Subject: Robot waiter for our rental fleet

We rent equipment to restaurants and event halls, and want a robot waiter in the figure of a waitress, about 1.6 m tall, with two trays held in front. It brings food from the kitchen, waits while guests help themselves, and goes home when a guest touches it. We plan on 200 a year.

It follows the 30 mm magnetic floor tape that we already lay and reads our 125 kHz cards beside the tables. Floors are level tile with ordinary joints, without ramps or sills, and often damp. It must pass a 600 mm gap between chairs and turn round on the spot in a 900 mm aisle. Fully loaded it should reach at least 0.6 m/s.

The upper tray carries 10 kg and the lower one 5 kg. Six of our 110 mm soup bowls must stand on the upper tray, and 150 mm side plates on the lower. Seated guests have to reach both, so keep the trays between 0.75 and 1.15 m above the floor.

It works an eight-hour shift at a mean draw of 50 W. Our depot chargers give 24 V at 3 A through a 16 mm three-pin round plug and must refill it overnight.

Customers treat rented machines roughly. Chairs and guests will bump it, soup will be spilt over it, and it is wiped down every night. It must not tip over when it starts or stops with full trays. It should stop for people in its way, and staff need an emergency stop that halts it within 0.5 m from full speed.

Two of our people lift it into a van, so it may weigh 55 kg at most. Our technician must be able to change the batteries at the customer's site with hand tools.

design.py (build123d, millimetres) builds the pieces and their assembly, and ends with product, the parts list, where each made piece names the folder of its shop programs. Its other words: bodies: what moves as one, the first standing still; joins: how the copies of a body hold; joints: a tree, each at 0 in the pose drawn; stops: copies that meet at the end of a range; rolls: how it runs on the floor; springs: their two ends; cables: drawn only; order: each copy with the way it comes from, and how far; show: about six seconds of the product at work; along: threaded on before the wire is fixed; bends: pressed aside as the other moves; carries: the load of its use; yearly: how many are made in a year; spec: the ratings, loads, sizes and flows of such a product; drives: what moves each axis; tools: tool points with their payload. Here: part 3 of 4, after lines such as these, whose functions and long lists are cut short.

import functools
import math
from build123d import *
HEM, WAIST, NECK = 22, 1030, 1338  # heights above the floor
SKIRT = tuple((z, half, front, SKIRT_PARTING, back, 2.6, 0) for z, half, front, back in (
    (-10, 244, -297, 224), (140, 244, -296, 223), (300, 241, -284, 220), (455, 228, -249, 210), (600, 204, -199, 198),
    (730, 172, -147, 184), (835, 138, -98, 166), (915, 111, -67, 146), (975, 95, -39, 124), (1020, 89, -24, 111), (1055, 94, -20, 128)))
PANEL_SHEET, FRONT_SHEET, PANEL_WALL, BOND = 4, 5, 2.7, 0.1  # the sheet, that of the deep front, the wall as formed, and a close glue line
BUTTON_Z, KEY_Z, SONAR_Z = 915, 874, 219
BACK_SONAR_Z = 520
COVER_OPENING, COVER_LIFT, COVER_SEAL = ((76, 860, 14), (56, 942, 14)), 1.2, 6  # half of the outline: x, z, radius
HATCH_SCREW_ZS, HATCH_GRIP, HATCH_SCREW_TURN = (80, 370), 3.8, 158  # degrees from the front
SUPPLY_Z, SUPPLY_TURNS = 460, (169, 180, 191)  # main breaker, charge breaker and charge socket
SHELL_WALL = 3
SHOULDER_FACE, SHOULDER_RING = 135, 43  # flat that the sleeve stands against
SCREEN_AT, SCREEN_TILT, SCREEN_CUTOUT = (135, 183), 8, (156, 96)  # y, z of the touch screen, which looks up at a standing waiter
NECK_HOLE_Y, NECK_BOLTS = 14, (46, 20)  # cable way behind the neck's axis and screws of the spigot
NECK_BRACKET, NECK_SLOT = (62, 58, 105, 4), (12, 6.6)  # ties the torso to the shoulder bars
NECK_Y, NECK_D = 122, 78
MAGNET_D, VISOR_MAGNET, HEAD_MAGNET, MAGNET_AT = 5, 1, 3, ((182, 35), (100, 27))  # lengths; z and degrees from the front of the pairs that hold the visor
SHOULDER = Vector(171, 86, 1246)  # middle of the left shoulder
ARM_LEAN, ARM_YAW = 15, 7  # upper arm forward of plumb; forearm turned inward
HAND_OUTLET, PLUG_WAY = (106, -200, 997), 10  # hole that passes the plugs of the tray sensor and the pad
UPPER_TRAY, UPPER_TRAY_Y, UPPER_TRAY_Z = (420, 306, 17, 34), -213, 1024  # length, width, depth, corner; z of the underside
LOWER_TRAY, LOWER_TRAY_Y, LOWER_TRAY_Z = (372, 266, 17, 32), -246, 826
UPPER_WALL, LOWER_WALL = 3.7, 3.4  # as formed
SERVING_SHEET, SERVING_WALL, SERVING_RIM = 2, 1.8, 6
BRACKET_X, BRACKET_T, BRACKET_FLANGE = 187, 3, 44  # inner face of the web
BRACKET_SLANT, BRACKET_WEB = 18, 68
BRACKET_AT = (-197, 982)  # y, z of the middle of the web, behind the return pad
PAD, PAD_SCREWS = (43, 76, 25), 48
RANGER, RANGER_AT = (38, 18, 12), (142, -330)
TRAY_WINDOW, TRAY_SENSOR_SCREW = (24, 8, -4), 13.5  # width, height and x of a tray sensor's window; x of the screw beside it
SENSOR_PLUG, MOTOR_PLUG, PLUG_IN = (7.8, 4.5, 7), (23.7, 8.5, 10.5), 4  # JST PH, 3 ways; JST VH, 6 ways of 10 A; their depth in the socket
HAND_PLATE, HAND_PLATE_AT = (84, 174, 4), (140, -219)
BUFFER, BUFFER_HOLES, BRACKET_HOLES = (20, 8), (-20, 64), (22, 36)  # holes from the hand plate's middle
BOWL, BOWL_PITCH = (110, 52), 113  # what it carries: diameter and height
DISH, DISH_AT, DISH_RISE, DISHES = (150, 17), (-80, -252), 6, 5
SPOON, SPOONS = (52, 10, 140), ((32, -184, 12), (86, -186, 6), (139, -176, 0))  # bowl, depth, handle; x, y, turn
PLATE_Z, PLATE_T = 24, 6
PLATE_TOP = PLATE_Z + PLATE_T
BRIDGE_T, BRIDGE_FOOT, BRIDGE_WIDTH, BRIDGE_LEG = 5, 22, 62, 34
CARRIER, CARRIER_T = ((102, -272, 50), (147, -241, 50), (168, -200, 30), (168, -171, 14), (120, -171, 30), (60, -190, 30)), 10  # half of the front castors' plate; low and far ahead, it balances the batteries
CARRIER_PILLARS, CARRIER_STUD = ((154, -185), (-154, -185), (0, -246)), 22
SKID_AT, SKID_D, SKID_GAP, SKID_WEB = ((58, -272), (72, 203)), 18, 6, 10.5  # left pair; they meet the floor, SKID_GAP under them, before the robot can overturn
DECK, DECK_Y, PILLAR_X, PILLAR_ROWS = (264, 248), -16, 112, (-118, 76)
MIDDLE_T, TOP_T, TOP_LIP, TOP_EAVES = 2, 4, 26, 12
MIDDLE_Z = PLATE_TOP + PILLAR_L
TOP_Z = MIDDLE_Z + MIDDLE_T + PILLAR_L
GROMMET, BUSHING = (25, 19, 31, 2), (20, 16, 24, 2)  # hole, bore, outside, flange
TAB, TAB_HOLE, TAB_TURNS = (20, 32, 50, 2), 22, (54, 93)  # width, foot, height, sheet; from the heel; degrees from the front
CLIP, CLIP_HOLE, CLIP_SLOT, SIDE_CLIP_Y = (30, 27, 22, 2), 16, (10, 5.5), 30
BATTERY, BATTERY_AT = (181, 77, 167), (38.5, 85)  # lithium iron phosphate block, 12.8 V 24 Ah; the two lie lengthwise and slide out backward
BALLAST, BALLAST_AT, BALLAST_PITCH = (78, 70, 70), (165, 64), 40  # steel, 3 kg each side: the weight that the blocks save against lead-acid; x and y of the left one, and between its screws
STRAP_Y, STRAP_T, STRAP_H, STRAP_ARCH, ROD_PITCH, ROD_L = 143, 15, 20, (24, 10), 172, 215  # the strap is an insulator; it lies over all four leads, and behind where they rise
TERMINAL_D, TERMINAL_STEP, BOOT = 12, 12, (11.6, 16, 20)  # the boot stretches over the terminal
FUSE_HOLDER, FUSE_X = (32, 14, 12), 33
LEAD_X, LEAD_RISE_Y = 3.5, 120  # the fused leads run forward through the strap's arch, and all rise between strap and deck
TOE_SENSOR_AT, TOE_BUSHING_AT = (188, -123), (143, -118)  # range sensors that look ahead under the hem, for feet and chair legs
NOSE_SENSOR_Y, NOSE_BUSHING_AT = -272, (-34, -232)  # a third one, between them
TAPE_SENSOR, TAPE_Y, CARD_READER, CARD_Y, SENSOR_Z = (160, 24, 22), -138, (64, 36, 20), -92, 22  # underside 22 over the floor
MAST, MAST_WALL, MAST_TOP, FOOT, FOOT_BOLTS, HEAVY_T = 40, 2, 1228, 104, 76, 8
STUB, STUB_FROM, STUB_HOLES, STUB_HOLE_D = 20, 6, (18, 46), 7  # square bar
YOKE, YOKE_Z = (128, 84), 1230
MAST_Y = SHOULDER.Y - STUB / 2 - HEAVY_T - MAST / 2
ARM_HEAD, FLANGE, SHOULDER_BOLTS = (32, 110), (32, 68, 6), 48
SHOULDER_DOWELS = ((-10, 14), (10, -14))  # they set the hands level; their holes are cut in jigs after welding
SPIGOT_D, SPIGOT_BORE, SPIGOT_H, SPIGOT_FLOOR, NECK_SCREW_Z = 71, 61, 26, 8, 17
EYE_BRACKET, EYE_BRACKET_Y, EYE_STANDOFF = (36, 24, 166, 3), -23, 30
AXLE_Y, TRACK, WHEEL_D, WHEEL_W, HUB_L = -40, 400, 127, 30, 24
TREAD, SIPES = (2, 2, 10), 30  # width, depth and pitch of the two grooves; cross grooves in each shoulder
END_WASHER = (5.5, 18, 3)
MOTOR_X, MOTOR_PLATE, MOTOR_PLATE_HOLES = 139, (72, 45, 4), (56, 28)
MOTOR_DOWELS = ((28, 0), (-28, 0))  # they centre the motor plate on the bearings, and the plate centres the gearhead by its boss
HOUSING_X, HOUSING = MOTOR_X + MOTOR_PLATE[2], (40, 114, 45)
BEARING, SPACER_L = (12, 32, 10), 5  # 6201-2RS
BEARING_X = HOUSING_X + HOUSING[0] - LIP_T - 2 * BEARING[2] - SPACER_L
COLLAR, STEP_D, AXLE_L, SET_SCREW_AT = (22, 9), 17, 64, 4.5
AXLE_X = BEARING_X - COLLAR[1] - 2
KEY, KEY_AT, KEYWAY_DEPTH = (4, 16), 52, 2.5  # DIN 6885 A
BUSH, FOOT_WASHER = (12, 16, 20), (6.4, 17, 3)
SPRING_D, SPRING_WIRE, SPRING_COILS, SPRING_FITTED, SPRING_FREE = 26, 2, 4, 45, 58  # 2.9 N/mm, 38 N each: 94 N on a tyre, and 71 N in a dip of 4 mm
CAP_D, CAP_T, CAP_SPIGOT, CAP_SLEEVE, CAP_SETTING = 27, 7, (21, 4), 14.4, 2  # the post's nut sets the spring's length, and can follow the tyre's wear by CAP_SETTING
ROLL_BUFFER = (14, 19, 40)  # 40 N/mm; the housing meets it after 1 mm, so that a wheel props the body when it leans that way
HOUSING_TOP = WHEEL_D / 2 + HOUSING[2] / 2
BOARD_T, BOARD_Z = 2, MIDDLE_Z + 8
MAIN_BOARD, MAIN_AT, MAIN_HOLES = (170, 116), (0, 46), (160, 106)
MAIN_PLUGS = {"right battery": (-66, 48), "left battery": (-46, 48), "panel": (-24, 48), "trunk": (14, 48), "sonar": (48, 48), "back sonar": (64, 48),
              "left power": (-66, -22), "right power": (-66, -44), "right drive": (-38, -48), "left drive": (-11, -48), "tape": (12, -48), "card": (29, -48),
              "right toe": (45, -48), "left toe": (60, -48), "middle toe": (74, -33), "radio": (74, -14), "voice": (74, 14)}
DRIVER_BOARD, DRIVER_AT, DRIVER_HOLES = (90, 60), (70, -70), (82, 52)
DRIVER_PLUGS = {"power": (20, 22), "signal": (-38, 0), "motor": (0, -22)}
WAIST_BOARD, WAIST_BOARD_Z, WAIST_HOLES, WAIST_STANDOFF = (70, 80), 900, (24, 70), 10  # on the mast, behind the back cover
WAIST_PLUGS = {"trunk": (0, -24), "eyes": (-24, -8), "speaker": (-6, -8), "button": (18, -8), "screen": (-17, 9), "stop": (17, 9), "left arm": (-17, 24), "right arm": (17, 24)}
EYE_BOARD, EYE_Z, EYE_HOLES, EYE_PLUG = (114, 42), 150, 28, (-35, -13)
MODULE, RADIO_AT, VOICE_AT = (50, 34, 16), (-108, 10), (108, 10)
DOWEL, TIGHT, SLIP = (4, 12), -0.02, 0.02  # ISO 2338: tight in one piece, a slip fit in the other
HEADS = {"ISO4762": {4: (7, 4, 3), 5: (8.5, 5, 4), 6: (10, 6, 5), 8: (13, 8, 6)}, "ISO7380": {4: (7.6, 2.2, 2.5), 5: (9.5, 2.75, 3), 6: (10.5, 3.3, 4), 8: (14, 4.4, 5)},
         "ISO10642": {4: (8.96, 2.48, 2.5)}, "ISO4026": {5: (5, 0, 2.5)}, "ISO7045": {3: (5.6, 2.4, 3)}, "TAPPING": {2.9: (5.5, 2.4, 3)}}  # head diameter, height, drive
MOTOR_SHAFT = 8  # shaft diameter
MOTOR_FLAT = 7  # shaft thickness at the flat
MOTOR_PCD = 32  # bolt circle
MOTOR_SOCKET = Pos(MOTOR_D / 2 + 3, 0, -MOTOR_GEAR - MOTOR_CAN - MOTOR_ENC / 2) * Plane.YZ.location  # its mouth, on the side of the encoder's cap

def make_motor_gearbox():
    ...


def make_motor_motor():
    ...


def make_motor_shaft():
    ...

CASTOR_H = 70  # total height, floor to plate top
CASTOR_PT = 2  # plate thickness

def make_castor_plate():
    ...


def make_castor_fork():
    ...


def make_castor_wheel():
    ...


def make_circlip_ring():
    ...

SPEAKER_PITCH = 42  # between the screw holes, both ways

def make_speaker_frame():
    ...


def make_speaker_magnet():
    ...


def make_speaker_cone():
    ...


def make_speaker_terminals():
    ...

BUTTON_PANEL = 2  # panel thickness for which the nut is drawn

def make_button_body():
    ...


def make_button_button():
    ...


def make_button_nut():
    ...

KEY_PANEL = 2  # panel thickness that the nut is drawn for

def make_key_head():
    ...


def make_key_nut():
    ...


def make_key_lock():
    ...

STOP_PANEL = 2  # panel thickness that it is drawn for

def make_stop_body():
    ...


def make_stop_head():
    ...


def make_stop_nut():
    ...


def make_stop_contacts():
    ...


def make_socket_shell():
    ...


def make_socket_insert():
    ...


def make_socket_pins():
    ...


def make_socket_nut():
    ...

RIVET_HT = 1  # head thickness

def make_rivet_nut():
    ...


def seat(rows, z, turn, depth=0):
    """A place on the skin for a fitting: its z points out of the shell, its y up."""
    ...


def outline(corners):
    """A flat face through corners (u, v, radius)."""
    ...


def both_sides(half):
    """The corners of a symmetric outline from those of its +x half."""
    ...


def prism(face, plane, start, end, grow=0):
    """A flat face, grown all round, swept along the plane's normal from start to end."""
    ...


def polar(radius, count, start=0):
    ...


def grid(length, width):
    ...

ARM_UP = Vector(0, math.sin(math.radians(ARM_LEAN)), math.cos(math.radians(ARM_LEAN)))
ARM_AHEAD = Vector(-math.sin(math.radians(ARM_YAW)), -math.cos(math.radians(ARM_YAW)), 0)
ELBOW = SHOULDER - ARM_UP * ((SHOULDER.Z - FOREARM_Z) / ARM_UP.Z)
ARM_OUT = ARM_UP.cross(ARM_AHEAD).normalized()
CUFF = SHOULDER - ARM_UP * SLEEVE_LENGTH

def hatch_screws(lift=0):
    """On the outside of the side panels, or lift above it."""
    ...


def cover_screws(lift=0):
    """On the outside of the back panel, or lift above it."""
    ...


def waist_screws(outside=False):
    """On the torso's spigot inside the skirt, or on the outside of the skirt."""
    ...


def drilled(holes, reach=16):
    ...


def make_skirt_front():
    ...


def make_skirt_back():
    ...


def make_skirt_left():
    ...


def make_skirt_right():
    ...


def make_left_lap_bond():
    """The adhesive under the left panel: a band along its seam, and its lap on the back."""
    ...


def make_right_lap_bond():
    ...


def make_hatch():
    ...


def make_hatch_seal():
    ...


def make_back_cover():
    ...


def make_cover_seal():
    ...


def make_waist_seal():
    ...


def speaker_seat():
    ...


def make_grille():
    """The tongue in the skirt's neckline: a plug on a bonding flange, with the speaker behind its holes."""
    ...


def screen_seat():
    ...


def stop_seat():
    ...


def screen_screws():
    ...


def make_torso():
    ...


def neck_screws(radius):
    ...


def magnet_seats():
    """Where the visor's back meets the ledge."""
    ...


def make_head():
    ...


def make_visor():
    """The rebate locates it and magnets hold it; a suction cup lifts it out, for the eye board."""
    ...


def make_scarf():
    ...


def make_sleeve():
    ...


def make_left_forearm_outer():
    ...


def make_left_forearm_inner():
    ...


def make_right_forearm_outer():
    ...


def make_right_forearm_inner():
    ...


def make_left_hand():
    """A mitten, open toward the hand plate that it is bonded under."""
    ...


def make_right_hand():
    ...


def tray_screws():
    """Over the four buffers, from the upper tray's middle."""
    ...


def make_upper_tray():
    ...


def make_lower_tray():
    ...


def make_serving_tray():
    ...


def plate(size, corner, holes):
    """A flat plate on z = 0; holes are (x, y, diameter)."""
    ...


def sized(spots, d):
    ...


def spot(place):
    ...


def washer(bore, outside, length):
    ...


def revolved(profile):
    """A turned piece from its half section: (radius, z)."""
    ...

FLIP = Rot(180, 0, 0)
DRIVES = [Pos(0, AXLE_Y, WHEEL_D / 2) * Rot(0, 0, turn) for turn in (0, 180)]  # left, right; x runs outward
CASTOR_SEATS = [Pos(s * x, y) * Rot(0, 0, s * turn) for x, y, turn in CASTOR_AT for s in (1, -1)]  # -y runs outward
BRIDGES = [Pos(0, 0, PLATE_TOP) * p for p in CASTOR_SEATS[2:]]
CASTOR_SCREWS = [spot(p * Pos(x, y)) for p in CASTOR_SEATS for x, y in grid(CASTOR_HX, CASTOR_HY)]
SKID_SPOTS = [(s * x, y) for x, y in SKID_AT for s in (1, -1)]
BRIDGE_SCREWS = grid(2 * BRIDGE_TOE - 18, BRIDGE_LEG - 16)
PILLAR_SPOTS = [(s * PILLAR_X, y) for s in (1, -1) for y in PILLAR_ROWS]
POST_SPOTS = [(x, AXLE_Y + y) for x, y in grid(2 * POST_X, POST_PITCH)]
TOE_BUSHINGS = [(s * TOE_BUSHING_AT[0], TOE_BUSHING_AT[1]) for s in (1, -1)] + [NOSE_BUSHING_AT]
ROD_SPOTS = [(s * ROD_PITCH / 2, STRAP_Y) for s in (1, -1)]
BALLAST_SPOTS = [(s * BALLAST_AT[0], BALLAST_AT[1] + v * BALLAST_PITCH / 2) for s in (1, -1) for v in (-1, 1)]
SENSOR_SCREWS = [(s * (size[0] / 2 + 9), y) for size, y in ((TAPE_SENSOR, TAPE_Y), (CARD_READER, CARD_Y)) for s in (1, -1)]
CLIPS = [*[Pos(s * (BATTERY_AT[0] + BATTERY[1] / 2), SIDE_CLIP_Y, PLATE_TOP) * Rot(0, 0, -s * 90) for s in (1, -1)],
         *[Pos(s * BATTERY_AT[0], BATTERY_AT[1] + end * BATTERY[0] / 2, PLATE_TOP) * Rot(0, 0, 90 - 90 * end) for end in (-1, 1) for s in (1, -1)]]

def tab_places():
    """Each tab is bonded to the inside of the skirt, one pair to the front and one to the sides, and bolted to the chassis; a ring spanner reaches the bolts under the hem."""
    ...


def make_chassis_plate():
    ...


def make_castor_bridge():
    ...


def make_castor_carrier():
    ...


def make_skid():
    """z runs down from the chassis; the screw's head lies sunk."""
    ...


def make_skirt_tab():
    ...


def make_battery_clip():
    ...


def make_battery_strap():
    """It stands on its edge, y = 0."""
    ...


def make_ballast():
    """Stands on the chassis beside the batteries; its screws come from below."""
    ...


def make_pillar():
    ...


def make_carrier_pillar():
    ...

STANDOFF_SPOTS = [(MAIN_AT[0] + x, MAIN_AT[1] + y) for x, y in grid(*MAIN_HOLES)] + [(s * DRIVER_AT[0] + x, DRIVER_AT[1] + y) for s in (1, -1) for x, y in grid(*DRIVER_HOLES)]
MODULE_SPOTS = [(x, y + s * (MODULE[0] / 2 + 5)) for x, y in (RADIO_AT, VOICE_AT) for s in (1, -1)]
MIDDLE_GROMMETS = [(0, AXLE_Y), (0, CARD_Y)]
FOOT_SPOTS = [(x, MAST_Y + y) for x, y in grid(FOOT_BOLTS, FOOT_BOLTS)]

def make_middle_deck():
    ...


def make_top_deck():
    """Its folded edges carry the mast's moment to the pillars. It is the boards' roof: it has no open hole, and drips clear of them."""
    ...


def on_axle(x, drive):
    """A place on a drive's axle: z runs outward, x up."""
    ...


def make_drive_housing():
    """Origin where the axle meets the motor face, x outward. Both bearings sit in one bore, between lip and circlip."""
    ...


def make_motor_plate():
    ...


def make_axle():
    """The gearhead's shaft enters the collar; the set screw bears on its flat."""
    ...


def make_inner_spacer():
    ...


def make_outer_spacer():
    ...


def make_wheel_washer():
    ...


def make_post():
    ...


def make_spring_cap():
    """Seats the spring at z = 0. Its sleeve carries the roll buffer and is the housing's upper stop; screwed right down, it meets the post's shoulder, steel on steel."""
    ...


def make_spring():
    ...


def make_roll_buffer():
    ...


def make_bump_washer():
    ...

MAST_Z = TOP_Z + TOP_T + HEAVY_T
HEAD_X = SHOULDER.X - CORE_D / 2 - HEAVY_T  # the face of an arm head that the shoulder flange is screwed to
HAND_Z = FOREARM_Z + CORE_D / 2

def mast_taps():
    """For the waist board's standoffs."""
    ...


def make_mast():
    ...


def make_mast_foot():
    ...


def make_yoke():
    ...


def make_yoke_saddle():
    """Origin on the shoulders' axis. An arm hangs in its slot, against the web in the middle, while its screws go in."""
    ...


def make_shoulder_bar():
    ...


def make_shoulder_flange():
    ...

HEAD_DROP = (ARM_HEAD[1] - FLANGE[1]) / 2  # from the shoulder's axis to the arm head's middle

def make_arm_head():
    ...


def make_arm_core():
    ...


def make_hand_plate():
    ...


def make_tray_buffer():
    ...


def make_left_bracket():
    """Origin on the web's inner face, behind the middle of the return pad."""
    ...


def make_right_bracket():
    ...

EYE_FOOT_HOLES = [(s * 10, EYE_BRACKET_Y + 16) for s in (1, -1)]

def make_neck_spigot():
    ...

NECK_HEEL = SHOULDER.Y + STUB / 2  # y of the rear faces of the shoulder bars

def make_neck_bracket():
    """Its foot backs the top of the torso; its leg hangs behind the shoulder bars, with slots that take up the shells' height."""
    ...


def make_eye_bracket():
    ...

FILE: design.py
# ================================================================ circuit boards
def make_main_board():
    return plate((*MAIN_BOARD, BOARD_T), 3, sized(grid(*MAIN_HOLES), 3.2))


def make_driver_board():
    return plate((*DRIVER_BOARD, BOARD_T), 3, sized(grid(*DRIVER_HOLES), 3.2))


def make_waist_board():
    return plate((*WAIST_BOARD, BOARD_T), 3, sized(grid(*WAIST_HOLES), 3.2))


def make_eye_board():
    return plate((*EYE_BOARD, BOARD_T), 10, [(0, s * EYE_HOLES / 2, 3.2) for s in (1, -1)])


# ================================================================ bought units
def block(size, corner, z=0):
    with BuildPart() as body:
        with BuildSketch(Plane.XY.offset(z)):
            RectangleRounded(size[0], size[1], corner)
        extrude(amount=size[2])
    return body.part


def make_wheel_centre():
    """z runs outward from the hub's inner face; bore 12 with a keyway to DIN 6885."""
    rim, mid = WHEEL_D / 2 - 10, WHEEL_W / 2
    with BuildPart() as centre:
        add(revolved([(6.5, 0), (15, 0), (15, mid - 3), (rim - 4, mid - 3), (rim - 4, 0), (rim, 0), (rim, WHEEL_W), (rim - 4, WHEEL_W), (rim - 4, mid + 3), (15, mid + 3), (15, HUB_L), (6, HUB_L), (6, 0.5)]))
        with Locations((4, 0, 0)):
            Box(7.6, KEY[0] + 0.03, 2 * WHEEL_W, mode=Mode.SUBTRACT)
        with PolarLocations(33, 5):
            Hole(10, WHEEL_W)
    return centre.part


def make_tyre():
    (width, depth, pitch), r = TREAD, WHEEL_D / 2
    with BuildPart() as tyre:
        add(washer(WHEEL_D - 20, WHEEL_D, WHEEL_W))
        fillet(tyre.edges().filter_by(GeomType.CIRCLE).group_by(SortBy.RADIUS)[-1], 4)
        add([Pos(0, 0, (WHEEL_W + s * pitch - width) / 2) * washer(WHEEL_D - 2 * depth, WHEEL_D + 2, width) for s in (1, -1)], mode=Mode.SUBTRACT)
        with Locations((0, 0, 0), (0, 0, WHEEL_W)):
            with PolarLocations(r, SIPES, 180 / SIPES):
                Box(2 * depth - 1, width, WHEEL_W - pitch, mode=Mode.SUBTRACT)
    return tyre.part


def make_parallel_key():
    with BuildPart() as key:
        with BuildSketch():
            SlotOverall(KEY[1], KEY[0])
        extrude(amount=KEY[0])
        chamfer(key.faces().sort_by(Axis.Z)[0].edges() + key.faces().sort_by(Axis.Z)[-1].edges(), 0.2)
    return key.part


TERMINAL = (BATTERY[0] / 2 - 12, BATTERY[1] / 2 - 12)


def make_battery():
    with BuildPart() as battery:
        add(block(BATTERY, 3))
        corners = [(s * TERMINAL[0], TERMINAL[1], BATTERY[2]) for s in (1, -1)]
        with Locations(*corners):
            Box(26, 26, 2 * TERMINAL_STEP, mode=Mode.SUBTRACT)
        with Locations(*[(x, y, z - TERMINAL_STEP + 4) for x, y, z in corners]):
            Cylinder(TERMINAL_D / 2, 8)
        with BuildSketch(*[Plane(c) for c in corners]):
            RegularPolygon(4, 6, major_radius=False)  # M5 terminal bolt
        extrude(amount=8 - TERMINAL_STEP)
    return battery.part


def make_terminal_boot():
    """Stands on the battery's step and covers terminal, ring tag and bolt; the lead leaves along x."""
    bore, r, height = BOOT[0] / 2, BOOT[1] / 2, BOOT[2]
    with BuildPart() as boot:
        add(revolved([(bore, 0), (r, 0), (r, height), (0, height), (0, height - 2), (bore, height - 2)]))
        fillet(boot.edges().group_by(Axis.Z)[-1], 2)
        with Locations((r, 0, TERMINAL_STEP + 2.2)):
            Cylinder(2.5, r, rotation=(0, 90, 0), mode=Mode.SUBTRACT)
    return boot.part


def make_fuse_holder():
    with BuildPart() as holder:
        add(block((*FUSE_HOLDER[:2], FUSE_HOLDER[2] - 2), 3))
        add(block((FUSE_HOLDER[0] - 12, FUSE_HOLDER[1] - 3, FUSE_HOLDER[2]), 2))  # cap over the fuse
    return holder.part


def make_plug(size):
    """z = 0 is the mouth of its socket."""
    return block(size, 0.5, -PLUG_IN)


def eared(size, ear_z, ear, hole):
    """A sensor or module case with a screw ear at each end."""
    with BuildPart() as case:
        add(block(size, 2))
        add(block((size[0] + 4 * ear - 4, min(size[1] - 6, 18), 3), 4, ear_z))
        with Locations(*[(s * (size[0] / 2 + ear), 0) for s in (1, -1)]):
            Hole(hole / 2, 20)
    return case.part


def make_tape_sensor():
    return eared(TAPE_SENSOR, PLATE_TOP - SENSOR_Z, 9, 4.5)


def make_card_reader():
    return eared(CARD_READER, PLATE_TOP - SENSOR_Z, 9, 4.5)


def make_module():
    return eared(MODULE, 0, 5, 3.4)


PAD_SOCKET = Pos(0, -8) * FLIP
RANGER_SOCKET = Pos(-RANGER[0] / 2, 0, RANGER[2] / 2) * Plane.YZ.location * FLIP


def make_return_pad():
    with BuildPart() as case:
        add(block((PAD[0], PAD[1], PAD[2] - 1), 2))
        with Locations(*[(0, y - 8) for y in (PAD_SCREWS / 2, -PAD_SCREWS / 2)]):
            Hole(1.5, 8)
        add(PAD_SOCKET * make_plug(SENSOR_PLUG), mode=Mode.SUBTRACT)
    return case.part


def make_pad_glass():
    return block((PAD[0] - 2, PAD[1] - 2, 1), 1.5, PAD[2] - 1)


def make_range_sensor():
    with BuildPart() as sensor:
        add(block(RANGER, 1.5))
        with Locations(*[(s * 9, -RANGER[1] / 2, RANGER[2] / 2) for s in (1, -1)]):
            Cylinder(3.5, 3, rotation=(90, 0, 0), mode=Mode.SUBTRACT)  # sender and receiver
        add(RANGER_SOCKET * make_plug(SENSOR_PLUG), mode=Mode.SUBTRACT)
    return sensor.part


def make_tray_sensor():
    face = Plane.XZ.offset(RANGER[1] / 2).location * Pos(0, RANGER[2] / 2)
    with BuildPart() as sensor:
        add(block(RANGER, 1.5))
        add(face * Pos(TRAY_WINDOW[2], 0) * block((*TRAY_WINDOW[:2], 1), 1, -0.3), mode=Mode.SUBTRACT)
        add(drilled([(face * Pos(TRAY_SENSOR_SCREW, 0), 6.4)], 4), mode=Mode.SUBTRACT)
        add(face * Pos(TRAY_SENSOR_SCREW, 0, -2) * make_screw("TAPPING", 2.9, 6.5))  # closes the case
        add(RANGER_SOCKET * make_plug(SENSOR_PLUG), mode=Mode.SUBTRACT)
    return sensor.part


def make_screen():
    length, width = SCREEN_CUTOUT
    with BuildPart() as screen:
        add(block((length + 18, width + 18, 4), 6))
        add(block((length - 2, width - 2, 22), 9, -22))
        add(block((length - 6, width - 10, 1), 1, 3), mode=Mode.SUBTRACT)
        with Locations(*grid(length + 8, width + 8)):
            Hole(2.25, 5)
    return screen.part


def make_screen_glass():
    return block((SCREEN_CUTOUT[0] - 6.4, SCREEN_CUTOUT[1] - 10.4, 0.8), 1, 3)


def make_sonar():
    return revolved([(0, 0.5), (7, 0.5), (7, 2), (10.5, 2), (11, 0), (9, 0), (9, -42), (4, -46), (0, -46)])


def make_breaker():
    """Its body stands behind z = 0, its neck and reset button in front."""
    with BuildPart() as breaker:
        add(block((15, 28, 32), 2, -32))
        add(revolved([(0, 0), (4.8, 0), (4.8, 10), (3, 10), (3, 14), (0, 14)]))
    return breaker.part


def make_bushing():
    hole, bore, outside, flange = BUSHING
    return revolved([(bore / 2, -7), (hole / 2 - 0.5, -7), (hole / 2, -5), (hole / 2, 0), (outside / 2, 0), (outside / 2, flange), (bore / 2 + 1, flange), (bore / 2, flange - 1)])


def make_grommet():
    """The panel lies under z = 0."""
    (hole, bore, outside, flange), panel = GROMMET, MIDDLE_T
    with BuildPart() as grommet:
        with Locations((0, 0, flange / 2), (0, 0, -panel - flange / 2)):
            Cylinder(outside / 2, flange)
        fillet(grommet.edges(), 0.4 * flange)
        with Locations((0, 0, -panel / 2)):
            Cylinder(hole / 2, panel)
            Cylinder(bore / 2, panel + 2 * flange, mode=Mode.SUBTRACT)
        fillet(grommet.edges().filter_by(GeomType.CIRCLE).filter_by(lambda e: abs(e.radius - bore / 2) < 0.01), 0.2 * flange)
    return grommet.part


# ================================================================ crockery and cutlery
def thrown(corners):
    """A round piece from its half section: (radius, z, rounding)."""
    with BuildPart() as piece:
        with BuildSketch(Plane.XZ):
            add(outline(corners))
        revolve(axis=Axis.Z)
    return piece.part


def make_bowl():
    r, h = BOWL[0] / 2, BOWL[1]
    return thrown(((0, 0, 0), (r - 12, 0, 22), (r - 3, h - 4, 4), (r, h - 2, 0.8), (r, h, 0.8), (r - 5.5, h, 2), (r - 14.5, 3.5, 20), (0, 3.5, 0)))


def make_side_plate():
    r, h = DISH[0] / 2, DISH[1]
    return thrown(((0, 2.5, 0), (36, 2.5, 0), (37, 0, 0), (41, 0, 0), (43, 2.8, 3), (r, h - 3, 1), (r - 1, h, 1), (47, DISH_RISE, 20), (0, DISH_RISE, 0)))


def make_spoon():
    """The bowl lies on z = 0; the handle arches toward -y and comes down at its tip."""
    (d, deep, length), t = SPOON, 1.5
    r, tip = d / 2, d / 2 + length
    with BuildPart() as handle:
        side = ((1 - r, deep - t, 0), (-r - 30, deep + 4 - t, 60), (10 - tip, 0, 0), (-tip, 0, 0), (-tip, t, 0), (10 - tip, t, 0), (-r - 30, deep + 4, 60), (1 - r, deep, 0))
        add(prism(outline(side), Plane.YZ, -20, 20))
        add(prism(outline(both_sides(((6, 0, 0), (4, -r - 20, 0), (9, -tip, 5)))), Plane.XY, -1, 30), mode=Mode.INTERSECT)
    with BuildPart() as spoon:
        add(thrown(((0, 0, 0), (r - 9, 0, 14), (r, deep - t, 0), (r, deep, 0), (r - 1, deep, 0), (r - 9.6, t, 13), (0, t, 0))))
        add(handle.part)
    return spoon.part

# ================================================================ fasteners
def make_screw(standard, d, length):
    """Origin under the head (on top of a countersunk one), the shank toward -z."""
    head_d, head_h, drive = HEADS[standard][d]
    r, top = head_d / 2, 0 if standard in ("ISO10642", "ISO4026") else head_h
    head = {"ISO4762": [(d / 2, 0), (r, 0), (r, 0.9 * head_h), (r - 0.1 * head_h, head_h)], "ISO10642": [(d / 2, -head_h), (r, 0)], "ISO4026": [(d / 2, 0)]}.get(
        standard, [(d / 2, 0), (r, 0), (r, 0.2 * head_h), (0.85 * r, 0.6 * head_h), (0.45 * r, head_h)])
    with BuildPart() as screw:
        add(revolved([(0, -length), (0.4 * d, -length), (d / 2, 0.1 * d - length), *head, (0, top)]))
        with BuildSketch(Plane.XY.offset(top)):
            if standard in ("ISO7045", "TAPPING"):
                Rectangle(drive, 0.25 * drive)
                Rectangle(0.25 * drive, drive)
            else:
                RegularPolygon(drive / 2, 6, major_radius=False)
        extrude(amount=-0.45 * d, mode=Mode.SUBTRACT)
    return screw.part


def make_nut(d, flats, height, collar=0):
    with BuildPart() as nut:
        with BuildSketch():
            RegularPolygon(flats / 2, 6, major_radius=False)
        extrude(amount=height)
        if collar:
            with Locations((0, 0, height + collar / 2)):
                Cylinder(0.46 * flats, collar)  # nylon insert
        Hole(d / 2, 60)
    return nut.part


def make_clinch_nut(d, shank, body, height):
    return revolved([(d / 2, -0.9), (shank / 2, -0.9), (shank / 2, 0), (body / 2, 0), (body / 2, height), (d / 2, height)])


def make_tie_rod():
    return revolved([(0, 0), (3, 0), (3, -ROD_L), (0, -ROD_L)])


def make_standoff(length):
    with BuildPart() as standoff:
        add(make_nut(3, 5.5, length))
        add(revolved([(0, -6), (1.5, -6), (1.5, 0), (2, 0), (2, length - 7), (0, length - 7)]))
    return standoff.part


def make_hex_bolt(d, length, flats, height):
    with BuildPart() as bolt:
        with BuildSketch():
            RegularPolygon(flats / 2, 6, major_radius=False)
        extrude(amount=height)
        add(revolved([(0, -length), (0.4 * d, -length), (d / 2, 0.1 * d - length), (d / 2, 0), (0, 0)]))
    return bolt.part


def make_dowel(d, length, edge=0.4):
    with BuildPart() as dowel:
        Cylinder(d / 2, length, align=(Align.CENTER, Align.CENTER, Align.MIN))
        chamfer(dowel.edges().filter_by(GeomType.CIRCLE), edge)
    return dowel.part


def make_magnet(length):
    return make_dowel(MAGNET_D, length, 0.15)


# ================================================================ places
SIDES = (1, -1)  # left, right
ON_NECK = Pos(0, NECK_Y, NECK)
ON_TORSO = Pos(0, 0, WAIST)
SHOULDERS = [Pos(0, SHOULDER.Y, SHOULDER.Z) * Rot(-ARM_LEAN, 0, 0) * Rot(0, 0, turn) for turn in (0, 180)]  # x outward, z up the arm
SHOULDER_SCREWS = [p * Pos(HEAD_X - FLANGE[2], 0, v * SHOULDER_BOLTS / 2) * Rot(0, -90, 0) for p in SHOULDERS for v in SIDES]
CASTORS = [Pos(*spot(p), CASTOR_H) * Rot(0, 0, -90) for p in CASTOR_SEATS]
HANDS = [Pos(s * HAND_PLATE_AT[0], HAND_PLATE_AT[1], HAND_Z) * Rot(0, 0, turn) for s, turn in zip(SIDES, (0, 180))]
PADS = [Pos(s * (BRACKET_X + BRACKET_T), *BRACKET_AT) * Rot(-BRACKET_SLANT, 0, 0) * Rot(0, 0, turn) * Plane.YZ.location for s, turn in zip(SIDES, (0, 180))]
TABS = tab_places()
EYES = ON_NECK * Pos(0, EYE_BRACKET_Y - EYE_STANDOFF, EYE_Z) * Rot(90, 0, 0)
SCREEN = ON_TORSO * screen_seat() * Pos(0, 0, RIVET_HT)
RIVET_NUTS = hatch_screws() + waist_screws() + [ON_TORSO * p for p in screen_screws()] + cover_screws()
COVER_SCREWS = hatch_screws(HATCH_GRIP) + waist_screws(outside=True) + [ON_TORSO * p * Pos(0, 0, RIVET_HT + 4) for p in screen_screws()] + cover_screws(COVER_LIFT + PANEL_WALL)
# A fitting's collar stands on the highest point of the curved shell, and its nut is run up to the deepest.
BUTTON, KEY_SWITCH = seat(SKIRT, BUTTON_Z, 0, 0.1), seat(SKIRT, KEY_Z, 0, -0.07)
SONARS = [seat(SKIRT, SONAR_Z, 0), seat(SKIRT, BACK_SONAR_Z, 180)]
STOP = ON_TORSO * stop_seat()
MAGNETS = [ON_NECK * p for p in magnet_seats()]
BREAKER, CHARGE_BREAKER, SOCKET = (seat(SKIRT, SUPPLY_Z, a, PANEL_WALL + sag) for a, sag in zip(SUPPLY_TURNS, (0.1, 0.1, 0.08)))
GRIP, KEY_GRIP = PANEL_WALL + 0.1, PANEL_WALL + 0.27
WHEEL_X = TRACK / 2 - WHEEL_W / 2
BEARING_XS = (BEARING_X, BEARING_X + BEARING[2] + SPACER_L)
CAP_Z = HOUSING_TOP + SPRING_FITTED
BATTERY_TOP = PLATE_TOP + BATTERY[2]
BOARD_TOP = BOARD_Z + BOARD_T
ON_MAST = Pos(0, MAST_Y + MAST / 2 + WAIST_STANDOFF, WAIST_BOARD_Z) * Rot(-90, 0, 180)
TRAY_SENSORS = [Pos(s * RANGER_AT[0], RANGER_AT[1], UPPER_TRAY_Z - RANGER[2]) for s in SIDES]
RANGERS = [*[Pos(s * TOE_SENSOR_AT[0], TOE_SENSOR_AT[1], PLATE_Z - RANGER[2] / 2) * Rot(0, 90 - 90 * s, 0) * Pos(0, 0, -RANGER[2] / 2) for s in SIDES], Pos(0, NOSE_SENSOR_Y, PLATE_Z - RANGER[2])]
FUSE_Y, LEAD_Z = BATTERY_AT[1] + TERMINAL[0], BATTERY_TOP + FUSE_HOLDER[2] / 2 - 1


def sided(v, s):
    return Vector(s * v.X, v.Y, v.Z)


def at(spots, z, turn=Location()):
    return [Pos(x, y, z) * turn for x, y in spots]


def behind_bars(x, lift):
    return [Pos(s * x, NECK_HEEL + lift, SHOULDER.Z) * Rot(-90, 0, 0) for s in SIDES]


def on_shoulders(x):
    """On each shoulder's axis, z outward."""
    return [p * Plane.YZ.offset(x).location for p in SHOULDERS]


def fuse_end(s, end):
    """The outer (1) or inner (-1) end of the left or right battery's fuse holder."""
    return Vector(s * (FUSE_X + end * FUSE_HOLDER[0] / 2), FUSE_Y, LEAD_Z)


def terminal(s, end):
    """The front (-1) or rear (1) terminal of the left or right battery, and where its lead makes for."""
    bolt = Vector(s * (BATTERY_AT[0] + TERMINAL[1]), BATTERY_AT[1] + end * TERMINAL[0], BATTERY_TOP)
    return [bolt, fuse_end(s, 1) if end > 0 else Vector(bolt.X, bolt.Y + 16, LEAD_Z)]


def boot_place(bolt, toward):
    return Pos(bolt - (0, 0, TERMINAL_STEP)) * Rot(0, 0, math.degrees(math.atan2(toward.Y - bolt.Y, toward.X - bolt.X)))


def core_place(s):
    return Plane(sided(ELBOW, s), x_dir=sided(ARM_AHEAD, s), z_dir=sided(ARM_AHEAD, s).cross(ARM_UP)).location


def each(places, piece):
    return [place * piece for place in places]


def axles(*xs, then=(Location(),)):
    return [on_axle(x, drive) * shift for drive in DRIVES for x in xs for shift in then]


if __name__ == "__main__":
    assembly = Compound(children=[
        Pos(0, 0, PLATE_Z) * make_chassis_plate(),  # Chassis plate-1
        *each(BRIDGES, make_castor_bridge()),  # Castor bridge
        *each([b * Pos(x, y, BRIDGE_T) for b in BRIDGES for x, y in BRIDGE_SCREWS], make_screw("ISO4762", 5, 12)),  # Bridge screw
        Pos(0, 0, CASTOR_H) * make_castor_carrier(),  # Castor carrier-1
        *each(at(CARRIER_PILLARS, PLATE_TOP), make_carrier_pillar()),  # Carrier pillar
        *each(at(CARRIER_PILLARS, CASTOR_H + CARRIER_T), make_nut(8, 13, 6.8, 2.4)),  # Carrier nut
        *each(at(SKID_SPOTS, PLATE_Z, FLIP), make_skid()),  # Skid
        *each(at(SKID_SPOTS, PLATE_Z - SKID_WEB, FLIP), make_screw("ISO4762", 5, 16)),  # Skid screw
        *each([p * Pos(0, 0, CASTOR_H) for p in CASTOR_SEATS], make_castor_plate()),  # Castor plate
        *each(CASTORS, make_castor_fork()),  # Castor fork
        *each(CASTORS, make_castor_wheel()),  # Castor wheel
        *each(at(CASTOR_SCREWS, CASTOR_H - CASTOR_PT, FLIP), make_screw("ISO7380", 5, 8)),  # Castor screw
        Pos(0, TAPE_Y, SENSOR_Z) * make_tape_sensor(),  # Tape sensor-1
        Pos(0, CARD_Y, SENSOR_Z) * make_card_reader(),  # Card reader-1
        *each(at(SENSOR_SCREWS, PLATE_TOP + 3), make_screw("ISO4762", 4, 10)),  # Sensor screw
        *each([d * Pos(HOUSING_X, 0) for d in DRIVES], make_drive_housing()),  # Drive housing
        *each([Pos(x, y, z) for x, y in POST_SPOTS for z in (HOUSING_TOP - HOUSING[2], HOUSING_TOP - BUSH[2])], washer(*BUSH)),  # Guide bush
        *each(axles(*BEARING_XS), washer(19, *BEARING[1:])),  # Bearing outer ring
        *each(axles(*BEARING_XS), washer(BEARING[0], 18.4, BEARING[2])),  # Bearing inner ring
        *each(axles(BEARING_X + BEARING[2]), make_outer_spacer()),  # Outer spacer
        *each(axles(*[x + BEARING[2] for x in BEARING_XS]), make_inner_spacer()),  # Inner spacer
        *each(axles(BEARING_X - 1.2), make_circlip_ring()),  # Circlip
        *each(axles(AXLE_X), make_axle()),  # Axle
        *each(axles(AXLE_X + SET_SCREW_AT, then=[Rot(0, 90, 0) * Pos(0, 0, MOTOR_FLAT - MOTOR_SHAFT / 2 + 8)]), make_screw("ISO4026", 5, 8)),  # Set screw
        *each(axles(AXLE_X + KEY_AT, then=[Pos(BEARING[0] / 2 - KEYWAY_DEPTH, 0) * Rot(0, 90, 0)]), make_parallel_key()),  # Parallel key
        *each(axles(WHEEL_X), make_wheel_centre()),  # Wheel centre
        *each(axles(WHEEL_X), make_tyre()),  # Tyre
        *each(axles(WHEEL_X + HUB_L), make_wheel_washer()),  # Wheel washer
        *each(axles(WHEEL_X + HUB_L + END_WASHER[2]), make_screw("ISO7380", 5, 12)),  # Wheel screw
        *each(axles(MOTOR_X), make_motor_gearbox()),  # Gearhead
        *each(axles(MOTOR_X), make_motor_motor()),  # Motor
        *each(axles(MOTOR_X), make_motor_shaft()),  # Motor shaft
        *each(axles(MOTOR_X, then=[MOTOR_SOCKET]), make_plug(MOTOR_PLUG)),  # Motor plug
        *each(axles(MOTOR_X, then=[Pos(z, y) for y, z in MOTOR_DOWELS]), make_dowel(*DOWEL)),  # Motor dowel
        *each(axles(MOTOR_X, then=[Rot(0, 0, 90)]), make_motor_plate()),  # Motor plate
        *each(axles(HOUSING_X, then=at(polar(MOTOR_PCD / 2, 4, 45), 0)), make_screw("ISO4762", 4, 10)),  # Motor screw
        *each(axles(MOTOR_X, then=at(grid(*MOTOR_PLATE_HOLES[::-1]), 0, FLIP)), make_screw("ISO4762", 5, 12)),  # Housing screw
        *each(at(POST_SPOTS, PLATE_TOP), make_post()),  # Guide post
        *each(at(POST_SPOTS, PLATE_Z, FLIP), washer(*FOOT_WASHER)),  # Foot washer
        *each(at(POST_SPOTS, PLATE_Z - FOOT_WASHER[2], FLIP), make_screw("ISO7380", 6, 16)),  # Post screw
        *each(at(POST_SPOTS, PLATE_TOP), make_bump_washer()),  # Bump washer
        *each(at(POST_SPOTS, HOUSING_TOP), make_spring()),  # Spring
        *each(at(POST_SPOTS, CAP_Z - CAP_SPIGOT[1] - ROLL_BUFFER[2]), make_roll_buffer()),  # Roll buffer
        *each(at(POST_SPOTS, CAP_Z), make_spring_cap()),  # Spring cap
        *each(at(POST_SPOTS, CAP_Z + CAP_T), washer(8.4, 16, 1.6)),  # Post washer
        *each(at(POST_SPOTS, CAP_Z + CAP_T + 1.6), make_nut(8, 13, 6.8, 2.4)),  # Post nut
        *each(CLIPS, make_battery_clip()),  # Battery clip
        *each([p * Pos(0, CLIP_HOLE, CLIP[3]) for p in CLIPS], make_screw("ISO7380", 5, 8)),  # Clip screw
        *each([Pos(s * BATTERY_AT[0], BATTERY_AT[1], PLATE_TOP) * Rot(0, 0, -s * 90) for s in SIDES], make_battery()),  # Battery
        *each([boot_place(*terminal(s, end)) for s in SIDES for end in SIDES], make_terminal_boot()),  # Terminal boot
        *each(at([(s * FUSE_X, FUSE_Y) for s in SIDES], BATTERY_TOP), make_fuse_holder()),  # Battery fuse
        *each(at(ROD_SPOTS, PLATE_Z - 9 + ROD_L), make_tie_rod()),  # Tie rod
        Pos(0, STRAP_Y + STRAP_T / 2, BATTERY_TOP) * Rot(90, 0, 0) * make_battery_strap(),  # Battery strap-1
        *each(at(ROD_SPOTS, PLATE_Z, FLIP) + at(ROD_SPOTS, BATTERY_TOP + STRAP_H), make_nut(6, 10, 5.2, 1.8)),  # Rod nut
        *each(at([(s * BALLAST_AT[0], BALLAST_AT[1]) for s in SIDES], PLATE_TOP), make_ballast()),  # Ballast
        *each(TABS, make_skirt_tab()),  # Skirt tab
        *each([t * Pos(0, TAB_HOLE, TAB[3]) for t in TABS], make_clinch_nut(5, 6.4, 8.7, 2)),  # Tab nut
        *each(at(PILLAR_SPOTS, PLATE_TOP) + at(PILLAR_SPOTS, MIDDLE_Z + MIDDLE_T), make_pillar()),  # Pillar
        *each(at([*PILLAR_SPOTS, *CARRIER_PILLARS, *BALLAST_SPOTS], PLATE_Z, FLIP), make_screw("ISO7380", 8, 20)),  # Pillar screw
        Pos(0, DECK_Y, MIDDLE_Z) * make_middle_deck(),  # Middle deck-1
        *each(at(STANDOFF_SPOTS, MIDDLE_Z), washer(3, 4.2, 8)),  # Board standoff
        *each(at(MODULE_SPOTS, MIDDLE_Z, FLIP), make_clinch_nut(3, 4.2, 6.3, 1.5)),  # Module nut
        *each(at(MIDDLE_GROMMETS, MIDDLE_Z + MIDDLE_T), make_grommet()),  # Middle grommet
        Pos(*MAIN_AT, BOARD_Z) * make_main_board(),  # Main board-1
        *each(at([(s * DRIVER_AT[0], DRIVER_AT[1]) for s in SIDES], BOARD_Z), make_driver_board()),  # Driver board
        *each(at(STANDOFF_SPOTS, BOARD_TOP), make_screw("ISO7045", 3, 6)),  # Board screw
        Pos(*RADIO_AT, MIDDLE_Z + MIDDLE_T) * Rot(0, 0, 90) * make_module(),  # Radio module-1
        Pos(*VOICE_AT, MIDDLE_Z + MIDDLE_T) * Rot(0, 0, 90) * make_module(),  # Voice module-1
        *each(at(MODULE_SPOTS, MIDDLE_Z + MIDDLE_T + 3), make_screw("ISO7045", 3, 8)),  # Module screw
        Pos(0, DECK_Y, TOP_Z) * make_top_deck(),  # Top deck-1
        *each(at(TOE_BUSHINGS, PLATE_TOP) + [ON_NECK * Pos(0, NECK_HOLE_Y, SPIGOT_FLOOR)], make_bushing()),  # Cable bushing
        *each(at(PILLAR_SPOTS, TOP_Z + TOP_T), make_nut(8, 13, 6.8, 2.4)),  # Deck nut
        Pos(0, MAST_Y, TOP_Z + TOP_T) * make_mast_foot(),  # Mast foot-1
        Pos(0, MAST_Y, MAST_Z) * make_mast(),  # Mast-1
        Pos(0, SHOULDER.Y - STUB / 2, YOKE_Z) * Rot(90, 0, 0) * make_yoke(),  # Yoke-1
        Pos(0, SHOULDER.Y - STUB / 2 + HEAVY_T, SHOULDER.Z) * Rot(90, 0, 0) * make_yoke_saddle(),  # Yoke saddle-1
        *each(at(FOOT_SPOTS, TOP_Z, FLIP), make_screw("ISO4762", 8, 12)),  # Mast screw
        *each([Pos(0, MAST_Y, MAST_Z) * p for p in mast_taps()], make_standoff(WAIST_STANDOFF)),  # Waist standoff
        ON_MAST * make_waist_board(),  # Waist board-1
        *each([ON_MAST * p for p in at(grid(*WAIST_HOLES), BOARD_T)], make_screw("ISO7045", 3, 6)),  # Waist board screw
        make_skirt_front(),  # Skirt front-1
        make_skirt_back(),  # Skirt back-1
        make_skirt_left(),  # Skirt left-1
        make_skirt_right(),  # Skirt right-1
        make_left_lap_bond(),  # Left lap bond-1
        make_right_lap_bond(),  # Right lap bond-1
        *each([t * Pos(0, TAB_HOLE, -PLATE_T) * FLIP for t in TABS], make_hex_bolt(5, 12, 8, 3.5)),  # Hem screw
        make_hatch(),  # Hatch-1
        make_hatch_seal(),  # Hatch seal-1
        make_back_cover(),  # Back cover-1
        make_cover_seal(),  # Cover seal-1
        make_waist_seal(),  # Waist seal-1
        *each(RIVET_NUTS, make_rivet_nut()),  # Rivet nut
        *each(COVER_SCREWS, make_screw("ISO7380", 4, 16)),  # Cover screw
        make_grille(),  # Grille-1
        speaker_seat() * make_speaker_frame(),  # Speaker frame-1
        speaker_seat() * make_speaker_magnet(),  # Speaker magnet-1
        speaker_seat() * make_speaker_cone(),  # Speaker cone-1
        speaker_seat() * make_speaker_terminals(),  # Speaker terminals-1
        *each([speaker_seat() * p for p in at(grid(SPEAKER_PITCH, SPEAKER_PITCH), 0, FLIP)], make_screw("TAPPING", 2.9, 6.5)),  # Speaker screw
        BUTTON * make_button_body(),  # Start button body-1
        BUTTON * make_button_button(),  # Start button-1
        BUTTON * Pos(0, 0, BUTTON_PANEL - GRIP) * make_button_nut(),  # Start button nut-1
        KEY_SWITCH * make_key_head(),  # Key switch head-1
        KEY_SWITCH * make_key_lock(),  # Key switch lock-1
        KEY_SWITCH * Pos(0, 0, KEY_PANEL - KEY_GRIP) * make_key_nut(),  # Key switch nut-1
        *each(SONARS, make_sonar()),  # Sonar
        *each([p * Pos(0, 0, -GRIP) * FLIP for p in SONARS], make_nut(18, 24, 4)),  # Sonar nut
        BREAKER * make_breaker(),  # Breaker-1
        BREAKER * Pos(0, 0, GRIP) * make_nut(9.6, 14, 3),  # Breaker nut-1
        CHARGE_BREAKER * make_breaker(),  # Charge breaker-1
        CHARGE_BREAKER * Pos(0, 0, GRIP) * make_nut(9.6, 14, 3),  # Charge breaker nut-1
        SOCKET * make_socket_shell(),  # Charge socket shell-1
        SOCKET * make_socket_insert(),  # Charge socket insert-1
        SOCKET * make_socket_pins(),  # Charge socket pins-1
        SOCKET * Pos(0, 0, GRIP - 2) * make_socket_nut(),  # Charge socket nut-1
        ON_TORSO * make_torso(),  # Torso-1
        STOP * make_stop_body(),  # Stop button body-1
        STOP * make_stop_head(),  # Stop button head-1
        STOP * Pos(0, 0, STOP_PANEL - SHELL_WALL) * make_stop_nut(),  # Stop button nut-1
        STOP * make_stop_contacts(),  # Stop button contacts-1
        SCREEN * make_screen(),  # Touch screen-1
        SCREEN * make_screen_glass(),  # Screen glass-1
        ON_NECK * make_neck_spigot(),  # Neck spigot-1
        Pos(0, NECK_HEEL, NECK - SHELL_WALL) * Rot(0, 180, 0) * make_neck_bracket(),  # Neck bracket-1
        *each([ON_NECK * p for p in at(grid(*NECK_BOLTS), SPIGOT_FLOOR)], make_screw("ISO4762", 4, 16)),  # Spigot screw
        ON_NECK * Pos(0, EYE_BRACKET_Y, SPIGOT_FLOOR) * make_eye_bracket(),  # Eye bracket-1
        *each([ON_NECK * p for p in at(EYE_FOOT_HOLES, SPIGOT_FLOOR + EYE_BRACKET[3])], make_screw("ISO7380", 4, 8)),  # Eye bracket screw
        *each([EYES * Pos(0, s * EYE_HOLES / 2, -EYE_STANDOFF) for s in SIDES], make_standoff(EYE_STANDOFF)),  # Eye standoff
        EYES * make_eye_board(),  # Eye board-1
        *each([EYES * Pos(0, s * EYE_HOLES / 2, BOARD_T) for s in SIDES], make_screw("ISO7045", 3, 6)),  # Eye screw
        ON_NECK * make_head(),  # Head-1
        *each([ON_NECK * p for p in neck_screws(NECK_D / 2 + 0.14)], make_screw("ISO7380", 4, 8)),  # Neck screw
        ON_NECK * make_visor(),  # Visor-1
        *each(MAGNETS, make_magnet(VISOR_MAGNET)),  # Visor magnet
        *each([p * FLIP for p in MAGNETS], make_magnet(HEAD_MAGNET)),  # Head magnet
        ON_NECK * make_scarf(),  # Scarf-1
        *each([core_place(s) for s in SIDES], make_arm_core()),  # Arm core
        *each([p * Pos(0, -HEAD_DROP) for p in on_shoulders(HEAD_X)], make_arm_head()),  # Arm head
        *each(HANDS, make_hand_plate()),  # Hand plate
        *each(on_shoulders(HEAD_X - FLANGE[2]), make_shoulder_flange()),  # Shoulder flange
        *each([p * Pos(x, y) for p in on_shoulders(HEAD_X - FLANGE[2] + 1) for x, y in SHOULDER_DOWELS], make_dowel(*DOWEL)),  # Shoulder dowel
        *each([Pos(s * STUB_FROM, SHOULDER.Y, SHOULDER.Z) * Rot(0, s * 90, 0) for s in SIDES], make_shoulder_bar()),  # Shoulder bar
        *each(SHOULDER_SCREWS, washer(8.4, 16, 1.6)),  # Shoulder washer
        *each([p * Pos(0, 0, 1.6) for p in SHOULDER_SCREWS], make_screw("ISO4762", 8, 16)),  # Shoulder screw
        *each(behind_bars(STUB_HOLES[0], NECK_BRACKET[3]) + behind_bars(STUB_HOLES[1], 0), washer(6.4, 12, 1.6)),  # Yoke washer
        *each(behind_bars(STUB_HOLES[0], NECK_BRACKET[3] + 1.6), make_screw("ISO7380", 6, 35)),  # Inner yoke screw
        *each(behind_bars(STUB_HOLES[1], 1.6), make_screw("ISO4762", 6, 30)),  # Outer yoke screw
        *each([p * Pos(SHOULDER.X, 0) for p in SHOULDERS], make_sleeve()),  # Sleeve
        core_place(1) * make_left_forearm_outer(),  # Left forearm outer-1
        core_place(1) * make_left_forearm_inner(),  # Left forearm inner-1
        Pos(ELBOW) * make_left_hand(),  # Left hand-1
        core_place(-1) * make_right_forearm_outer(),  # Right forearm outer-1
        core_place(-1) * make_right_forearm_inner(),  # Right forearm inner-1
        Pos(sided(ELBOW, -1)) * make_right_hand(),  # Right hand-1
        Pos(BRACKET_X, *BRACKET_AT) * make_left_bracket(),  # Left bracket-1
        Pos(-BRACKET_X, *BRACKET_AT) * make_right_bracket(),  # Right bracket-1
        *each([h * Pos(BRACKET_HOLES[0], v * BRACKET_HOLES[1], HAND_PLATE[2] + BRACKET_T) for h in HANDS for v in SIDES], make_screw("ISO7380", 4, 8)),  # Bracket screw
        *each(PADS, make_return_pad()),  # Return pad
        *each(PADS, make_pad_glass()),  # Pad glass
        *each([p * PAD_SOCKET for p in PADS], make_plug(SENSOR_PLUG)),  # Pad plug
        *each([p * Pos(0, v * PAD_SCREWS / 2 - 8, -BRACKET_T) * FLIP for p in PADS for v in SIDES], make_screw("ISO7045", 3, 8)),  # Pad screw
        *each([Pos(0, UPPER_TRAY_Y) * p for p in at(tray_screws(), UPPER_TRAY_Z - BUFFER[1])], make_tray_buffer()),  # Tray buffer
        Pos(0, UPPER_TRAY_Y, UPPER_TRAY_Z) * make_upper_tray(),  # Upper tray-1
        *each([Pos(0, UPPER_TRAY_Y) * p for p in at(tray_screws(), UPPER_TRAY_Z + UPPER_WALL - 0.12)], make_screw("ISO10642", 4, 16)),  # Tray screw
        *each(RANGERS, make_range_sensor()),  # Range sensor
        *each([p * RANGER_SOCKET for p in RANGERS], make_plug(SENSOR_PLUG)),  # Range plug
        *each(TRAY_SENSORS, make_tray_sensor()),  # Tray sensor
        *each([p * RANGER_SOCKET for p in TRAY_SENSORS], make_plug(SENSOR_PLUG)),  # Tray sensor plug
        Pos(0, LOWER_TRAY_Y, LOWER_TRAY_Z) * make_lower_tray(),  # Lower tray-1
        Pos(0, UPPER_TRAY_Y, UPPER_TRAY_Z + UPPER_WALL) * make_serving_tray(),  # Serving tray-1
        *each(at([(i * BOWL_PITCH, UPPER_TRAY_Y + j * BOWL_PITCH / 2) for j in (-1, 1) for i in (-1, 0, 1)], UPPER_TRAY_Z + UPPER_WALL + SERVING_WALL), make_bowl()),  # Bowl
        *each([Pos(*DISH_AT, LOWER_TRAY_Z + LOWER_WALL + k * DISH_RISE) for k in range(DISHES)], make_side_plate()),  # Side plate
        *each([Pos(x, y, LOWER_TRAY_Z + LOWER_WALL) * Rot(0, 0, turn) for x, y, turn in SPOONS], make_spoon()),  # Spoon
    ])


# ================================================================ cables
def point(place, x=0, y=0, z=0):
    return (place * Pos(x, y, z)).position

def cable(d, *corners, finish="black rubber", end="frame", bend=4):
    """A cable along straight runs, bent at each corner to so many diameters' radius where the runs allow it."""
    points = [Vector(c) for c in corners]
    ways = [(b - a).normalized() for a, b in zip(points, points[1:])]
    through = [(points[0], ways[0])]
    for k in range(1, len(points) - 1):
        room = [(points[j + 1] - points[j]).length * (0.9 if j in (0, len(ways) - 1) else 0.48) for j in (k - 1, k)]
        reach = min(max(bend * d * math.tan(math.radians(ways[k - 1].get_angle(ways[k])) / 2), 4), *room)
        through += [(points[k] - ways[k - 1] * reach, ways[k - 1]), (points[k] + ways[k] * reach, ways[k])]
    through.append((points[-1], ways[-1]))
    return {"d": d, "finish": finish, "through": [["frame" if k < len(through) - 1 else end, list(p), list(w)] for k, (p, w) in enumerate(through)]}


def plug(name, rise, dx=0):
    """Up from a plug of the main board."""
    x, y = MAIN_AT[0] + MAIN_PLUGS[name][0] + dx, MAIN_AT[1] + MAIN_PLUGS[name][1]
    return [(x, y, BOARD_TOP + 1), (x, y, BOARD_TOP + rise)]


def driver_plug(s, name, rise):
    x, y = s * DRIVER_AT[0] + DRIVER_PLUGS[name][0], DRIVER_AT[1] + DRIVER_PLUGS[name][1]
    return [(x, y, BOARD_TOP + rise), (x, y, BOARD_TOP + 1)]


def waist_plug(name, rise, dx=0):
    """Backward from a plug of the waist board."""
    x, y = WAIST_PLUGS[name]
    return [point(ON_MAST, x + dx, y, BOARD_T + z) for z in (1, rise)]


def riser(name, rise, dx, s, lane, top):
    """From the waist board up the side of the mast."""
    start, x, y = waist_plug(name, rise, dx), s * (MAST / 2 + 3), MAST_Y - 14 + 5 * lane
    return [*start, (s * (32 - 2 * lane), start[1].Y, WAIST - 75), (x, y, WAIST - 15), (x, y, top)]


def along_skirt(depth, *stops):
    """On the inside of the skirt, by z and degrees from the front."""
    return [seat(SKIRT, z, turn, depth).position for z, turn in stops]


def behind(place, depth, x=0, y=0, lead=22):
    """Toward the terminals on the back of a fitting."""
    return [point(place, x, y, -depth - lead), point(place, x, y, -depth)]


def down_the_arm(s, shift):
    """Through the shoulder hole beside the bar, past the flange and along the inner side of the core into the hand."""
    beside, upper = -ARM_OUT * 18, Pos(SHOULDER) * Rot(-ARM_LEAN, 0, 0)
    way = [Vector(95, SHOULDER.Y - 17.5, SHOULDER.Z + shift), Vector(SHOULDER_FACE + 5, SHOULDER.Y - 17.5, SHOULDER.Z + shift), point(upper, -20, -23 + shift, -30), point(upper, -16, -21 + shift, -78),
           *[p + beside + Vector(0, shift, -shift) * 0.8 for p in (CUFF + ARM_UP * 18, ELBOW + ARM_UP * 26, ELBOW + ARM_AHEAD * 26, ELBOW + ARM_AHEAD * 185)]]
    return [sided(p, s) for p in way]


def arm_cables(k, name):
    """An arm's own loom, laid in before the forearm is closed; it has a plug at each end."""
    s, outlet, sockets = SIDES[k], Vector(HAND_OUTLET), (TRAY_SENSORS[k] * RANGER_SOCKET, PADS[k] * PAD_SOCKET)
    return [cable(3, *riser(name, 16, -2 * s * shift, s, lane, 1170), *down_the_arm(s, shift), *[sided(outlet + (x, 0, -shift), s) for x in (16, -16)], *bow, *into(socket, SENSOR_PLUG, 12), bend=12)
            for lane, shift, bow, socket in zip((1, 2), (2, -2), HAND_BOWS[k], sockets)]


def into(socket, size, lead=22):
    """Toward the plug in a socket."""
    return [point(socket, z=size[2] - PLUG_IN + z) for z in (lead, 0)]


def motor_cable(k, s):
    """Two cores of 0.75 mm2 for the motor and four of 0.34 for the encoder, with a bow of slack for the suspension."""
    return cable(6, *driver_plug(s, "motor", 40)[::-1], (s * 4, AXLE_Y, BOARD_TOP + 40), (s * 4, AXLE_Y, MIDDLE_Z - 22), (s * 44, AXLE_Y, 158),
                 *into(axles(MOTOR_X)[k] * MOTOR_SOCKET, MOTOR_PLUG), end="left carriage" if s > 0 else "right carriage")


def toe_cable(k, name):
    return cable(3, *plug(name, 74), (*TOE_BUSHINGS[k], BOARD_TOP + 74), *into(RANGERS[k] * RANGER_SOCKET, SENSOR_PLUG))


def nose_cable():
    """Down beside the tape sensor's lead, forward under the castor carrier and through the chassis."""
    (x, y), lead = NOSE_BUSHING_AT, into(RANGERS[2] * RANGER_SOCKET, SENSOR_PLUG, 12)
    return cable(3, *plug("middle toe", 82), (0, CARD_Y - 5, BOARD_TOP + 82), (0, CARD_Y - 5, 190), (x, TAPE_Y, 56), (x, y, 56), (x, y, 14), *lead)


def battery_leads(s, name):
    """Bolted to the block on the bench and covered; the lead of the rear terminal runs over the fuse, and both end in one plug."""
    front, fused = terminal(s, -1), [fuse_end(s, -1), Vector(s * LEAD_X, FUSE_Y, LEAD_Z)]
    ends = [[(run[1].X, LEAD_RISE_Y, LEAD_Z), (run[1].X, LEAD_RISE_Y, BOARD_TOP + rise), *plug(name, rise, dx)[::-1]]
            for run, rise, dx in zip((front, fused), (46 + 12 * s, 46 - 4 * s), (-3.6 * s, 3.6 * s))]
    colours = ("black rubber", RED)[::s]
    return [cable(4, *front, *ends[0], finish=colours[0]), cable(4, *terminal(s, 1), finish=colours[1]), cable(4, *fused, *ends[1], finish=colours[1])]


def trunk():
    """Sixteen cores, down the back of the mast and round the top deck, with a drip loop behind the boards."""
    x, y = MAIN_AT[0] + MAIN_PLUGS["trunk"][0], MAST_Y + MAST / 2 + 5
    return cable(7, *waist_plug("trunk", 32), (0, y + 39, 820), (0, y, 760), (x, y, 470), (x, 140, 430), (x, 194, 360), (x, 194, 290), (x, 144, 290), (x, 144, 345), *plug("trunk", 115)[::-1])


MODULE_TOP = MIDDLE_Z + MIDDLE_T + MODULE[2]
RED = "red rubber"
HAND_BOWS = ((((84, -262, 1002), (96, -300, 1004)), ((90, -199, 979), (150, -198, 979))),  # the leads of tray sensor and pad lie close round the left hand
             (((-92, -208, 964), (-128, -245, 960), (-166, -290, 982), (-178, -314, 1002)), ((-92, -198, 966), (-140, -198, 958))))  # and hang in two loops under the right
KEY_RUN = ((540, 150), (640, 120), (740, 95), (840, 72))
